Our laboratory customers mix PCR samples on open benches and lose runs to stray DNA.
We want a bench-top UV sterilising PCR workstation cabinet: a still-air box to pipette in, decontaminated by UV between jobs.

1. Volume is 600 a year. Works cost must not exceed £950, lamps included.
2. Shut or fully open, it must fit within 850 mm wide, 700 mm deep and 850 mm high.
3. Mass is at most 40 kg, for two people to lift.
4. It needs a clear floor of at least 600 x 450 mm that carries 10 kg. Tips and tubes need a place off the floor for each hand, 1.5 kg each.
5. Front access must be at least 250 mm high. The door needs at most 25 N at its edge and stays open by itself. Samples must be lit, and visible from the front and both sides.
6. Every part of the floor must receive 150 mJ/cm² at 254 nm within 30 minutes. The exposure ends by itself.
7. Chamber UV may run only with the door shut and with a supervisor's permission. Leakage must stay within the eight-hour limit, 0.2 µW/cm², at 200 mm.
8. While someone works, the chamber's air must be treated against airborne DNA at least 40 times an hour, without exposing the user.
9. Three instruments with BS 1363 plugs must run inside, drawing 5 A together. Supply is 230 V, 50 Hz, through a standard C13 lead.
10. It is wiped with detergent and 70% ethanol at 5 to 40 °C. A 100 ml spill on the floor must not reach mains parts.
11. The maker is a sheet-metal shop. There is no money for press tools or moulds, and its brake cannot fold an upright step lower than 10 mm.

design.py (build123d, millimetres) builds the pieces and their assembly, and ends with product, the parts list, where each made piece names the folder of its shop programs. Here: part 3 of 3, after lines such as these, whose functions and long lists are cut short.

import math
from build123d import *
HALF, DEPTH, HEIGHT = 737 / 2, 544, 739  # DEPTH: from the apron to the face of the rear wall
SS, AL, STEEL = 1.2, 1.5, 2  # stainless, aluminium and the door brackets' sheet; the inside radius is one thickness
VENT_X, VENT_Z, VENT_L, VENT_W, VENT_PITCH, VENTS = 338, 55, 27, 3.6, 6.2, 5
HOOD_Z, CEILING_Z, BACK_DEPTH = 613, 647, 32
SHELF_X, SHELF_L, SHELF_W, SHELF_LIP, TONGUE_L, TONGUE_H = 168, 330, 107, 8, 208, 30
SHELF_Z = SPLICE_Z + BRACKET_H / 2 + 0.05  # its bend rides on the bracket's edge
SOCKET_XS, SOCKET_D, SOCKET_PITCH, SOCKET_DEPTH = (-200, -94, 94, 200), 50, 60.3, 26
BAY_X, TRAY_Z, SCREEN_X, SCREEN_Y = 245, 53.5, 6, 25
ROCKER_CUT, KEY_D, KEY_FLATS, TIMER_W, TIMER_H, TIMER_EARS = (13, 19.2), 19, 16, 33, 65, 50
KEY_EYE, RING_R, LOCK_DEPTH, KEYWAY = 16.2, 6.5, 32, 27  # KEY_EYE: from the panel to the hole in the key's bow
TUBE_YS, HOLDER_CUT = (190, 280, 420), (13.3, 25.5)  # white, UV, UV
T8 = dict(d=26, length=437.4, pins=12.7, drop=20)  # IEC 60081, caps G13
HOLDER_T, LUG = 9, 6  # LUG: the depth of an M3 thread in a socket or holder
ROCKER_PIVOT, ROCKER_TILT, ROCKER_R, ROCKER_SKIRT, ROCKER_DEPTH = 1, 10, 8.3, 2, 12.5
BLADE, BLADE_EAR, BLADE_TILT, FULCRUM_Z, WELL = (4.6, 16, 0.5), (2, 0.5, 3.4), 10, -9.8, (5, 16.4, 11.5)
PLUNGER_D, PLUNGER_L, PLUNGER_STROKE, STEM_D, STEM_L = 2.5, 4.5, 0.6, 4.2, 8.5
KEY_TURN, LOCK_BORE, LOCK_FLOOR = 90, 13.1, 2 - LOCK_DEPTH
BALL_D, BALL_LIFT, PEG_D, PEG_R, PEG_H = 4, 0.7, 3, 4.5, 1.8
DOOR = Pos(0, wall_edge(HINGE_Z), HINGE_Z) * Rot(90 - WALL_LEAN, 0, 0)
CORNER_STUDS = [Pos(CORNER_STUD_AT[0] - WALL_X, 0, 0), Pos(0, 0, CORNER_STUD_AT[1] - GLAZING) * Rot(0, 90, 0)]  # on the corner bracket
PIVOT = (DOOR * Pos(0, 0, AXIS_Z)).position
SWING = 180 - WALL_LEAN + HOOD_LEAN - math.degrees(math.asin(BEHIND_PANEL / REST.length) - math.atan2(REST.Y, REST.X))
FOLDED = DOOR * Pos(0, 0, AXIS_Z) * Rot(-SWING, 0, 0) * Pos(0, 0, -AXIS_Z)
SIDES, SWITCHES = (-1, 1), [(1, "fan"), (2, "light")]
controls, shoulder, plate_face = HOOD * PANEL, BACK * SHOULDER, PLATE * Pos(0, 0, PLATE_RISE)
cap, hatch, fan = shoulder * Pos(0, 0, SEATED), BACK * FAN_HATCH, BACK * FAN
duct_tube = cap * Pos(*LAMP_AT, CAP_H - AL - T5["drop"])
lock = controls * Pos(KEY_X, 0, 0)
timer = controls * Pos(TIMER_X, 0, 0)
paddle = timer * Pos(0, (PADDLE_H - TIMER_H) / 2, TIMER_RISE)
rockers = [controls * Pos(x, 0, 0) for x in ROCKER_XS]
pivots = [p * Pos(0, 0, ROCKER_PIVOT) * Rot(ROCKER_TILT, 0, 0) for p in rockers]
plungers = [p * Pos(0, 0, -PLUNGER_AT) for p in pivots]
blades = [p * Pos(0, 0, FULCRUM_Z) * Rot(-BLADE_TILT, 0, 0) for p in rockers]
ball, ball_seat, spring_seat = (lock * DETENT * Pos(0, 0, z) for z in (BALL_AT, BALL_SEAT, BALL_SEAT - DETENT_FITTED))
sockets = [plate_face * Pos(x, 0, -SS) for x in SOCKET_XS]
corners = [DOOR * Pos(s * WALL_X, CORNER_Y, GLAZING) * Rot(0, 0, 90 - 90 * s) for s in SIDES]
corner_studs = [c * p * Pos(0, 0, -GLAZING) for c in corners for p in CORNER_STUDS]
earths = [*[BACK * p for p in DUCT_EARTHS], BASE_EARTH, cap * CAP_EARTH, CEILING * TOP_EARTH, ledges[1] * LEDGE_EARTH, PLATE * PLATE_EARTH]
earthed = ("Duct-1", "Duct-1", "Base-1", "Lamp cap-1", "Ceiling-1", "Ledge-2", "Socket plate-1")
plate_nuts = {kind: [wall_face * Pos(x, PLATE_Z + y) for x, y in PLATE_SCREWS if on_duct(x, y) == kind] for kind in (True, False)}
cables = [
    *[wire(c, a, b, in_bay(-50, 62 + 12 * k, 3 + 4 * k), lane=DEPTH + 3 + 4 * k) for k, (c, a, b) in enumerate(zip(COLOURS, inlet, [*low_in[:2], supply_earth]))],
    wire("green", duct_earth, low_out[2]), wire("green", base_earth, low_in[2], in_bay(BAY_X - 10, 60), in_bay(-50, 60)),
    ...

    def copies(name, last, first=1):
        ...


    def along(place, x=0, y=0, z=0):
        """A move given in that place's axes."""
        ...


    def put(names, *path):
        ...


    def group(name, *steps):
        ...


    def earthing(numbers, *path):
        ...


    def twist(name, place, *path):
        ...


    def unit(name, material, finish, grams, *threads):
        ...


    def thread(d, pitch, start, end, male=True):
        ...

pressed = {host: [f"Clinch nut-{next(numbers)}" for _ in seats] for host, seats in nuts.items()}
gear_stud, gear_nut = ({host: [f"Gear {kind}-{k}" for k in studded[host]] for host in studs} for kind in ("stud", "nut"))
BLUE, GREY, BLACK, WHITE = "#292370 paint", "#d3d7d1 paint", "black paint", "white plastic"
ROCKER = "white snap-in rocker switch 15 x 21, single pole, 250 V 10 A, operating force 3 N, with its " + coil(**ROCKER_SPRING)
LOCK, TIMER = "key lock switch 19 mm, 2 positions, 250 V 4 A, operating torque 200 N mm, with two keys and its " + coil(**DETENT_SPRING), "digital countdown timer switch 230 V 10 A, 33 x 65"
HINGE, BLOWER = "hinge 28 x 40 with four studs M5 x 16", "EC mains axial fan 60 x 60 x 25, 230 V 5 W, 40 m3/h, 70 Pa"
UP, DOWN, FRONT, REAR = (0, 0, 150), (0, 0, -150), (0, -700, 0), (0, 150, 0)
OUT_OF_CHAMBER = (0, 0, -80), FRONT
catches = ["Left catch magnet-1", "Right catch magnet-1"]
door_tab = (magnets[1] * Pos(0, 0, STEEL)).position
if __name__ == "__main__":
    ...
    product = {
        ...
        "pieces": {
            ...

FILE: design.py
            "Mains socket": unit("round panel socket BS 1363, 13 A 250 V, shuttered", "PC V0", WHITE, 45,
                                 *[thread(3, 0.5, (0, s * SOCKET_PITCH / 2, 0), (0, s * SOCKET_PITCH / 2, -LUG), False) for s in SIDES]),
            "Mains inlet": unit("IEC appliance inlet C14, 10 A, with fuse T8 A, screwed, 6.3 mm tabs", "PA6", "black plastic", 17),
            "Terminal strip": unit("chassis terminal block with fixing ears, 4 poles, 6 mm2, 450 V", "PA6", WHITE, 22),
            "Earth terminal": unit("bare ring terminal 2.5 mm2, M4", "copper, tinned", "tin", 1.2),
            "Lock washer": unit("spring lock washer M4, DIN 127 B, 4.1 x 7.6 x 0.9", "zinc steel", "zinc steel", 0.2),
            "Rocker switch": unit(ROCKER, "PA6", WHITE, 3), "Rocker": unit(ROCKER, "PA6", WHITE, 1),
            "Rocker plunger": unit(ROCKER, "PA6", WHITE, 0.02), "Contact blade": unit(ROCKER, "brass", "silver", 0.3),  # greased
            "Rocker spring": unit(ROCKER, "spring steel", "steel", 0.06),
            "Detent ball": unit(LOCK, "hardened steel", "steel", 0.26), "Detent spring": unit(LOCK, "spring steel", "steel", 0.3),  # greased
            "Key switch": unit(LOCK, "zinc", "chrome", 34, thread(KEY_D, 1, (0, 0, 0), (0, 0, -14))),
            "Key switch nut": unit(LOCK, "brass", "nickel", 3, thread(KEY_D, 1, (0, 0, 0), (0, 0, 3), False)),
            "Lock plug": unit(LOCK, "brass", "nickel", 29), "Key": unit(LOCK, "brass", "nickel", 5), "Contact block": unit(LOCK, "PA6", "black plastic", 3),
            "Key ring": unit("split key ring 14", "spring steel", "nickel", 0.4), "Spare key": unit("spare key for the lock switch", "brass", "nickel", 5),
            "Timer": unit(TIMER, "PC V0", WHITE, 80), "Timer button": unit(TIMER, "PC V0", WHITE, 5), "Timer display": unit(TIMER, "PC", "#8d979b plastic", 2),
            "Interlock relay": unit("door interlock relay 230 V 10 A, with isolated 24 V input for a reed switch", "PA6", "grey plastic", 70),
            "UV ballast": unit("electronic ballast 230 V, for two T8 tubes of 25 W", "steel", "white paint", 230),
            "White ballast": unit("electronic ballast 230 V, for one T8 tube of 15 W", "steel", "white paint", 130),
            "Duct ballast": unit("electronic ballast 230 V, for one T5 tube of 8 W", "PC V0", WHITE, 50),
            "Lamp holder": unit("push-through lamp holder G13, 250 V 2 A", "PBT-GF30 V0", WHITE, 7),
            "Duct lamp holder": unit("screw-on lamp holder G5, 250 V 2 A", "PBT-GF30 V0", WHITE, 4, thread(3, 0.5, (-HOLDER_T, 0, 0), (-HOLDER_T, 0, -LUG), False)),
            "UV lamp": unit("germicidal lamp T8 G13, 254 nm, 25 W", "glass", "#c9d6f2 glass", 75),
            "White lamp": unit("fluorescent lamp T8 G13, 15 W", "glass", "white glass", 70),
            "Duct UV lamp": unit("germicidal lamp T5 G5, 254 nm, 8 W", "glass", "#c9d6f2 glass", 25),
            "Fan frame": unit(BLOWER, "PBT-GF30", "black plastic", 70), "Fan rotor": unit(BLOWER, "PBT-GF30", "black plastic", 25)},
        "bodies": {
            "frame": ["Base-1"],
            "lower leaf": ["Lower leaf-1", "Lower liner-1", *copies("Hinge moving leaf", 2), *copies("Cap nut", 12, 5), *copies("Magnet bracket", 2),
                           *copies("Bracket stud", 4), *catches, "Switch magnet-1"],
            "fan rocker": ["Rocker-1"], "light rocker": ["Rocker-2"], "detent ball": ["Detent ball-1"],
            **{f"{use} plunger": [f"Rocker plunger-{k}"] for k, use in SWITCHES}, **{f"{use} contact": [f"Contact blade-{k}"] for k, use in SWITCHES},
            "lock plug": ["Lock plug-1"], "key": ["Key-1", "Key ring-1", "Spare key-1"],
            "timer button": ["Timer button-1"], "rotor": ["Fan rotor-1"], "left shelf": ["Shelf-1"], "right shelf": ["Shelf-2"]},
        "joins": [
            *[[c, "Base-1", "weld"] for c in copies("Rail", 2) + copies("Keeper", 2)],  # spot welds
            *[[f"Ledge-{k}", f"Hood end-{k}", "weld"] for k in (1, 2)], ["Divider-1", "Outer back-1", "weld"],  # spot welds
            *[[c, "Duct-1", "weld"] for c in ("Wiring tray-1", "Lamp screen-1", "Fan bulkhead-1")],  # TIG stitches, the seams sealed after coating
            ["Tray end-1", "Wiring tray-1", "weld"],
            *[[c, "Base-1", "glue"] for c in copies("Floor stiffener", 2)],  # structural acrylic, which leaves the floor unmarked
            *[[f"{end} end-{k}", f"{host}-1", "weld"] for k in (1, 2)
              for end, host in (("Hood", "Hood"), ("Duct", "Duct"), ("Cap", "Lamp cap"), ("Plate", "Socket plate"))],  # TIG all round, dressed flush
            *[[c, "Hood-1", "weld"] for c in copies("Timer stud", 2)],  # stud welds
            *[[c, f"{host}-{1 + (host == 'Ledge' and 2 * k >= len(names))}", "press"] for host, names in pressed.items() for k, c in enumerate(names)],
            *[[c, "Socket plate-1", "press"] for c in copies("Port nut", 2)],
            *[[c, "Base-1", "press"] for c in copies("Wall nut", 4)],
            *[[f"Foot nut-{k}", f"Rail-{(k + 1) // 2}", "press"] for k in range(1, 5)],
            *[[c, f"{host}-1", "press"] for host, names in gear_stud.items() for c in names],
            *[[c, "Base-1", "press"] for c in copies("Duct stud", 2)], *[[c, "Duct-1", "press"] for c in copies("Inlet nut", 2)],
            *[[c, host, "press"] for c, host in zip(copies("Earth stud", len(earths)), earthed)],
            *[[c, (copies("Magnet bracket", 2) + copies("Corner bracket", 2))[k // 2], "press"] for k, c in enumerate(copies("Bracket stud", 8))],
            *[[c, "Hood-1", "glue"] for c in copies("Hold-open magnet", 2)], *[[c, f"Magnet bracket-{k}", "glue"] for k, c in enumerate(catches, 1)],
            ["Switch magnet-1", "Lower liner-1", "glue"], ["Reed switch-1", "Base-1", "glue"],
            ["Plate gasket-1", "Base-1", "glue"], ["Cap gasket-1", "Duct-1", "glue"],  # self-adhesive
            *[[f"{name} {a}-1", b, "snap"] for name in ("Loom", "Sensor") for a, b in (("connector", "Outer back-1"), ("plug", f"{name} connector-1"))],
            *[[c, "Hood-1", "snap"] for c in copies("Rocker switch", 2)], *[[c, "Ceiling-1", "snap"] for c in copies("Lamp holder", 6)],
            ["Cap receptacle-1", "Duct-1", "snap"], ["Key ring-1", "Key-1", "linked"], ["Spare key-1", "Key ring-1", "linked"]],

        "joints": [
            {"name": "door", "type": "hinge", "on": "frame", "moves": "lower leaf", "at": PIVOT, "axis": [1, 0, 0], "range": [0, SWING],
             "holds_by": "hand"},  # on its way; at either end its weight and two magnets hold it
            *[{"name": f"{use} rocker", "type": "hinge", "on": "frame", "moves": f"{use} rocker", "at": p.position, "axis": [-1, 0, 0], "range": [0, 2 * ROCKER_TILT],
               "holds_by": [f"Rocker plunger-{k}", f"Contact blade-{k}"]} for (k, use), p in zip(SWITCHES, pivots)],
            *[{"name": f"{use} plunger", "type": "slide", "on": f"{use} rocker", "moves": f"{use} plunger", "at": p.position, "axis": along(p, z=1),
               "range": [0, PLUNGER_STROKE]} for (k, use), p in zip(SWITCHES, plungers)],
            *[{"name": f"{use} contact", "type": "hinge", "on": "frame", "moves": f"{use} contact", "at": p.position, "axis": [1, 0, 0],
               "range": [0, 2 * BLADE_TILT]} for (k, use), p in zip(SWITCHES, blades)],
            {"name": "key", "type": "hinge", "on": "frame", "moves": "lock plug", "at": lock.position, "axis": along(lock, z=-1), "range": [0, KEY_TURN],
             "holds_by": ["Detent ball-1", "Key switch-1"]},
            {"name": "detent ball", "type": "slide", "on": "lock plug", "moves": "detent ball", "at": ball.position, "axis": along(ball, z=-1), "range": [0, BALL_LIFT]},
            {"name": "key out", "type": "slide", "on": "lock plug", "moves": "key", "at": lock.position, "axis": along(lock, z=1), "range": [0, KEYWAY + 1],
             "after": {"key": KEY_TURN}, "comes_out": True, "holds_by": ["Lock plug-1", "Key-1"]},
            {"name": "timer button", "type": "slide", "on": "frame", "moves": "timer button", "at": paddle.position, "axis": along(timer, z=-1), "range": [0, 1]},
            {"name": "fan", "type": "hinge", "on": "frame", "moves": "rotor", "at": fan.position, "axis": [0, 1, 0]},
            *[{"name": name, "type": "slide", "on": "frame", "moves": name, "at": [s * SHELF_X, DEPTH, SHELF_Z], "axis": [0, 0, 1],
               "range": [0, TONGUE_H + 5], "loose": True} for s, name in zip(SIDES, ("left shelf", "right shelf"))]],
        "stops": [{"joint": "door", "at": 0, "between": ["Magnet bracket-1", "Hood-1"]},
                  {"joint": "door", "at": SWING, "between": ["Lower liner-1", "Side wall-1"]},
                  *[{"joint": f"{use} rocker", "at": end, "between": [f"Rocker-{k}", f"Rocker switch-{k}"]} for k, use in SWITCHES for end in (0, 2 * ROCKER_TILT)],
                  *[{"joint": "key", "at": end, "between": ["Lock plug-1", "Key switch-1"]} for end in (0, KEY_TURN)]],
        "followers": [*[{"joint": f"{use} contact", "between": [f"Contact blade-{k}", f"Rocker-{k}"], "pushed": True} for k, use in SWITCHES],
                      *[{"joint": f"{use} plunger", "between": [f"Rocker plunger-{k}", f"Contact blade-{k}"], "toward": -1} for k, use in SWITCHES],
                      {"joint": "detent ball", "between": ["Detent ball-1", "Key switch-1"], "toward": -1}],
        "springs": [*[{"copy": f"Rocker spring-{k}", "from": [f"{use} rocker", a.position], "to": [f"{use} plunger", b.position]}
                      for (k, use), a, b in zip(SWITCHES, pivots, plungers)],
                    {"copy": "Detent spring-1", "from": ["lock plug", spring_seat.position], "to": ["detent ball", ball_seat.position]}],
        "cables": cables,
        "carries": [{"on": ["Base-1"], "newtons": 150}, {"on": ["Shelf-1"], "newtons": 20}, {"on": ["Shelf-2"], "newtons": 20}],
        "order": [
            put(copies("Rail", 2)), put(copies("Foot nut", 4), UP), put("Base-1", UP), put(copies("Keeper", 2), (0, 0.5, 0), DOWN),
            put(pressed["Base"], REAR), put(["Earth stud-3", *copies("Duct stud", 2)], FRONT), *earthing([3], REAR),
            put(copies("Wall nut", 2), (-60, 0, 0)), put(copies("Wall nut", 4, 3), (60, 0, 0)),
            put("Reed switch-1", DOWN), put(copies("Floor stiffener", 2), DOWN), put(copies("Foot", 4), DOWN),
            group("bulkhead", put("Fan bulkhead-1"), put(pressed["Fan bulkhead"], FRONT)),
            group("duct", put("Duct-1"), put([c for c, p in zip(pressed["Duct"], plate_nuts[True]) if p.position.Z < TRAY_Z], (0, 6, 0), (0, 0, 25), FRONT),
                  put([c for c, p in zip(pressed["Duct"], plate_nuts[True]) if p.position.Z > TRAY_Z], REAR),
                  put("Wiring tray-1", (2 * HALF, 0, 0)), put(pressed["Duct"][-4:-2], along(cap, z=-10), FRONT),
                  put(pressed["Duct"][-2:] + copies("Inlet nut", 2), FRONT), put(gear_stud["Duct"], REAR), put(copies("Earth stud", 2), along(cap, z=30)),
                  put("@bulkhead", (-150, 0, 0)), put("Lamp screen-1", FRONT), put("Tray end-1", FRONT), put("Duct end-1", (-50, 0, 0)), put("Duct end-2", (50, 0, 0)),
                  put(["Grommet-1", "Small grommet-3"], UP), put("Small grommet-1", FRONT), put("Small grommet-2", (0, 0, 10), FRONT), put("Small grommet-4", (10, 0, 0), FRONT),
                  put(["Fan frame-1", "Fan rotor-1"], REAR), put(copies("Fan screw", 4), REAR), put("Fan cover-1", REAR), put(copies("Fan cover screw", 2), REAR),
                  put(["Duct ballast-1", "Terminal strip-1"], FRONT), put(gear_nut["Duct"], FRONT), *earthing([1, 2], along(cap, z=-12), FRONT),
                  put("Mains inlet-1", REAR), put(copies("Inlet screw", 2), REAR), put("Cap receptacle-1", along(cap, z=40)), put("Cap gasket-1", along(cap, z=40))),
            group("sockets", put("Socket plate-1"), put("Plate end-1", (-50, 0, 0)), put("Plate end-2", (50, 0, 0)), put(copies("Port nut", 2), REAR),
                  put("Earth stud-7", FRONT), *earthing([7], REAR),
                  put(copies("Mains socket", 4), REAR), put(copies("Socket screw", 8), FRONT), put("Port cover-1", FRONT), put(copies("Port thumb screw", 2), FRONT)),
            put("@duct", REAR), put(copies("Duct nut", 2), REAR), put("Plate gasket-1", FRONT), put("@sockets", FRONT), put(copies("Plate screw", 8), FRONT),
            group("cap", put("Lamp cap-1"), put("Earth stud-4", along(cap, z=30)), put(copies("Cap end", 2), along(cap, z=-60)), *earthing([4], along(cap, z=-60)),
                  put([*copies("Duct lamp holder", 2), "Cap plug-1"], along(cap, z=-60)), put(copies("Holder screw", 2) + copies("Plug screw", 2), along(cap, z=30)),
                  twist("Duct UV lamp-1", duct_tube, along(cap, z=-60))),
            put("@cap", along(cap, z=100)), put(copies("Cap thumb screw", 2), along(cap, z=60)),
            group("outer back", put("Outer back-1"), put(pressed["Outer back"], (0, 6, 0), (0, 0, -500)), put(gear_stud["Outer back"], REAR),
                  put("Divider-1", FRONT), put(["Loom connector-1", "Sensor connector-1"], UP),
                  put(copies("Loom clip", 2) + copies("Lead clip", 2), FRONT), put(gear_nut["Outer back"], FRONT)),
            put("@outer back", (0, 0, 30), REAR),
            group("inner back", put("Inner back-1"), put(pressed["Inner back"], REAR)),
            put("@inner back", FRONT), put("Shelf bracket-1", FRONT), put(copies("Bracket screw", 8), FRONT),
            put(copies("Side wall", 2), FRONT), put(copies("Wall liner", 2), FRONT),
            put(["Left clamp frame-1", "Right clamp frame-1"], FRONT), put(copies("Frame screw", 8), FRONT),
            put(copies("Wall screw", 2), (-60, 0, 0)), put(copies("Wall screw", 4, 3), (60, 0, 0)),
            group("ceiling", put("Ceiling-1"), put(pressed["Ceiling"][:3], REAR), put(pressed["Ceiling"][3:], along(DOOR, z=50)),
                  put(gear_stud["Ceiling"] + ["Earth stud-5"], DOWN), put(copies("Lamp holder", 6), DOWN),
                  put(["UV ballast-1", "White ballast-1", "Interlock relay-1", "Terminal strip-2", *copies("Loom clip", 5, 3), "Lead clip-3"], UP),
                  put(gear_nut["Ceiling"], UP), *earthing([5], UP)),
            group("hood", put(copies("Ledge", 2)), put(pressed["Ledge"], UP), put("Earth stud-6", DOWN),
                  put("Hood end-1", (-50, 0, 0)), put("Hood end-2", (50, 0, 0)), put("Hood-1", UP),
                  put(copies("Timer stud", 2), along(timer, z=-20), DOWN), put(copies("Hold-open magnet", 2), (0, 30, 0), DOWN),
                  *earthing([6], (0, 0, 20), (-60, 0, 0), DOWN),
                  put(["Timer-1", "Timer display-1", "Timer button-1"], along(timer, z=-30), DOWN), put(copies("Timer nut", 2), along(timer, z=-50), DOWN),
                  *[put([f"{name}-{k}" for name in ("Rocker switch", "Rocker", "Rocker plunger", "Rocker spring", "Contact blade")], along(controls, z=80)) for k in (1, 2)],
                  put(["Key switch-1", "Contact block-1", "Lock plug-1", "Detent ball-1", "Detent spring-1", "Key-1"], along(lock, z=80)),
                  put("Key switch nut-1", along(lock, z=-55), DOWN),
                  put("@ceiling", DOWN), put(copies("Ceiling screw", 6), DOWN)),
            put(["Loom plug-1", "Sensor plug-1"], UP), put("@hood", (0, 1.5, 0), UP), put(copies("Hood screw", 3), (0, -20, 0), *OUT_OF_CHAMBER),
            *[twist(name, Pos(0, y, CEILING_Z - T8["drop"]), *OUT_OF_CHAMBER) for name, y in zip(("White lamp-1", "UV lamp-1", "UV lamp-2"), TUBE_YS)],
            put(copies("Shelf", 2), (0, 0, 40), FRONT),
            group("upper leaf", put("Upper leaf-1"), put("Upper liner-1", along(DOOR, z=-50)),
                  *[put([f"Hinge fixed leaf-{k}", f"Hinge moving leaf-{k}"], along(DOOR, z=50)) for k in (1, 2)], put(copies("Cap nut", 4), along(DOOR, z=-50))),
            put("@upper leaf", along(DOOR, y=-60), FRONT), put(copies("Door thumb screw", 3), along(DOOR, z=-25), (0, 0, -400), FRONT),
            *[group(f"corner {k}", put(f"Corner bracket-{k}"), *[put(f"Bracket stud-{2 * k + j + 3}", along(corners[k - 1] * p, z=30))
                                                                 for j, p in enumerate(CORNER_STUDS)]) for k in (1, 2)],
            put("@corner 1", (-60, 0, 0)), put("@corner 2", (60, 0, 0)),
            *[put(f"Cap nut-{13 + k}", along(corner_studs[k], z=-30), along(DOOR, z=-30), (0, 0, -100), FRONT) for k in (1, 3, 0, 2)],
            put("Spare key-1", FRONT), {"put": ["Key ring-1"], "in_place": "opened"},
            group("lower leaf", put(copies("Magnet bracket", 2)), put(copies("Bracket stud", 4), along(FOLDED, z=50)),
                  put(catches, FRONT), put("Lower leaf-1", along(FOLDED, z=-50)), put("Lower liner-1", along(FOLDED, z=-50)),
                  put([*copies("Cap nut", 12, 9), "Switch magnet-1"], along(FOLDED, z=-50))),
            put("@lower leaf", along(FOLDED, z=-150)), put(copies("Cap nut", 8, 5), along(FOLDED, z=-100))],
        "show": [{"move": {"light rocker": 20, "fan rocker": 20}, "seconds": 0.5},
                 {"move": {"door": SWING, "fan": 720}, "seconds": 3},
                 {"move": {"timer button": 1}, "seconds": 0.3}, {"move": {"timer button": 0}, "seconds": 0.3},
                 {"light": True, "move": {"fan": 2160}, "seconds": 2}],
        "spec": {
            "size": [2 * HALF, None, HEIGHT], "volts": 230, "watts": 96,
            "mates": [],  # racks and pipettes stand loose: no face takes laboratory ware by a standard size
            "wetted": ["Base-1", "Shelf-1", "Socket plate-1", "Inner back-1", "Ceiling-1", "Wall liner-1", "Upper liner-1", "Lower liner-1", "Cap nut-1"],
            "meets": ["water", "ethanol"], "range_c": [5, 40],  # cold spills and wiping; 304 and aluminium bar bleach
            "flows": [{"of": "air", "bar": 0.00045, "in": [VENT_X, DEPTH + 4, VENT_Z], "out": [-VENT_X, DEPTH + 4, VENT_Z], "bore": 3}],  # the high vents too
            "acts": [
                *[{"act": "door", "joint": "door", "from": start, "to": SWING - start, "grip": "Magnet bracket-2", "at": door_tab, "hold": "Base-1",
                   "by": [*catches, *copies("Hold-open magnet", 2)], "source": "worked", "curve": curve} for start, curve in (
                    (SWING, [[SWING, 12], [176.5, 4], [150, 8], [97, 13], [50, 9], [7, 0], [1, -6], [0, -20]]),
                    (0, [[0, 20], [1, 6], [7, 0], [50, -9], [97, -13], [150, -8], [176.5, -4], [SWING, -12]]))],
                *[{"act": "key press", "joint": f"{use} rocker", "from": 0, "to": 2 * ROCKER_TILT, "grip": f"Rocker-{k}", "at": (p * Pos(0, 6, 4.5)).position, "hold": "Hood-1",
                   "by": [f"Rocker spring-{k}", [f"Rocker plunger-{k}", f"Contact blade-{k}"]], "source": "worked",
                   "curve": [[0, 2.8], [7.5, 2.1], [12.5, -0.6], [19.5, -1.1], [20, 2.5]]} for (k, use), p in zip(SWITCHES, rockers)],
                {"act": "knob detent", "joint": "key", "from": KEY_TURN, "to": 0, "grip": "Key-1", "at": (lock * Pos(0, 0, KEY_EYE + 2)).position, "hold": "Hood-1",
                 "by": ["Detent spring-1", ["Detent ball-1", "Key switch-1"]], "source": "worked",
                 "curve": [[90, 200], [87, 190], [80, 95], [74, 40], [16, 40], [10, -5], [5, -50], [1, -65], [0, 150]]},
                {"act": "key press", "joint": "timer button", "from": 0, "to": 1, "grip": "Timer button-1", "at": (paddle * Pos(0, -5, -1)).position, "hold": "Hood-1",
                 "by": ["the bought timer's dome"], "curve": [[0, 0.5], [0.6, 3], [0.8, 1.5], [1, 4]], "source": "usual for such timers"},
                {"act": "lift", "joint": "right shelf", "from": 0, "to": TONGUE_H + 5, "grip": "Shelf-2", "at": [SHELF_X, DEPTH - SHELF_W + 10, SHELF_Z + SS],
                 "hold": "Base-1", "by": [["Shelf-2", "Shelf bracket-1"]], "curve": [[0, 4.5], [TONGUE_H, 4], [TONGUE_H + 5, 4]], "source": "worked"},
                {"act": "plug in an instrument", "mate": "BS 1363 plug", "from": 0, "to": 22, "grip": "Mains socket-4", "at": (sockets[3] * Pos(0, 0, SS + 2)).position,
                 "hold": "Base-1", "by": ["the bought socket's shutters and contacts"], "curve": [[0, 0], [5, 15], [12, 35], [22, 40]], "source": "usual for such sockets"}]}}
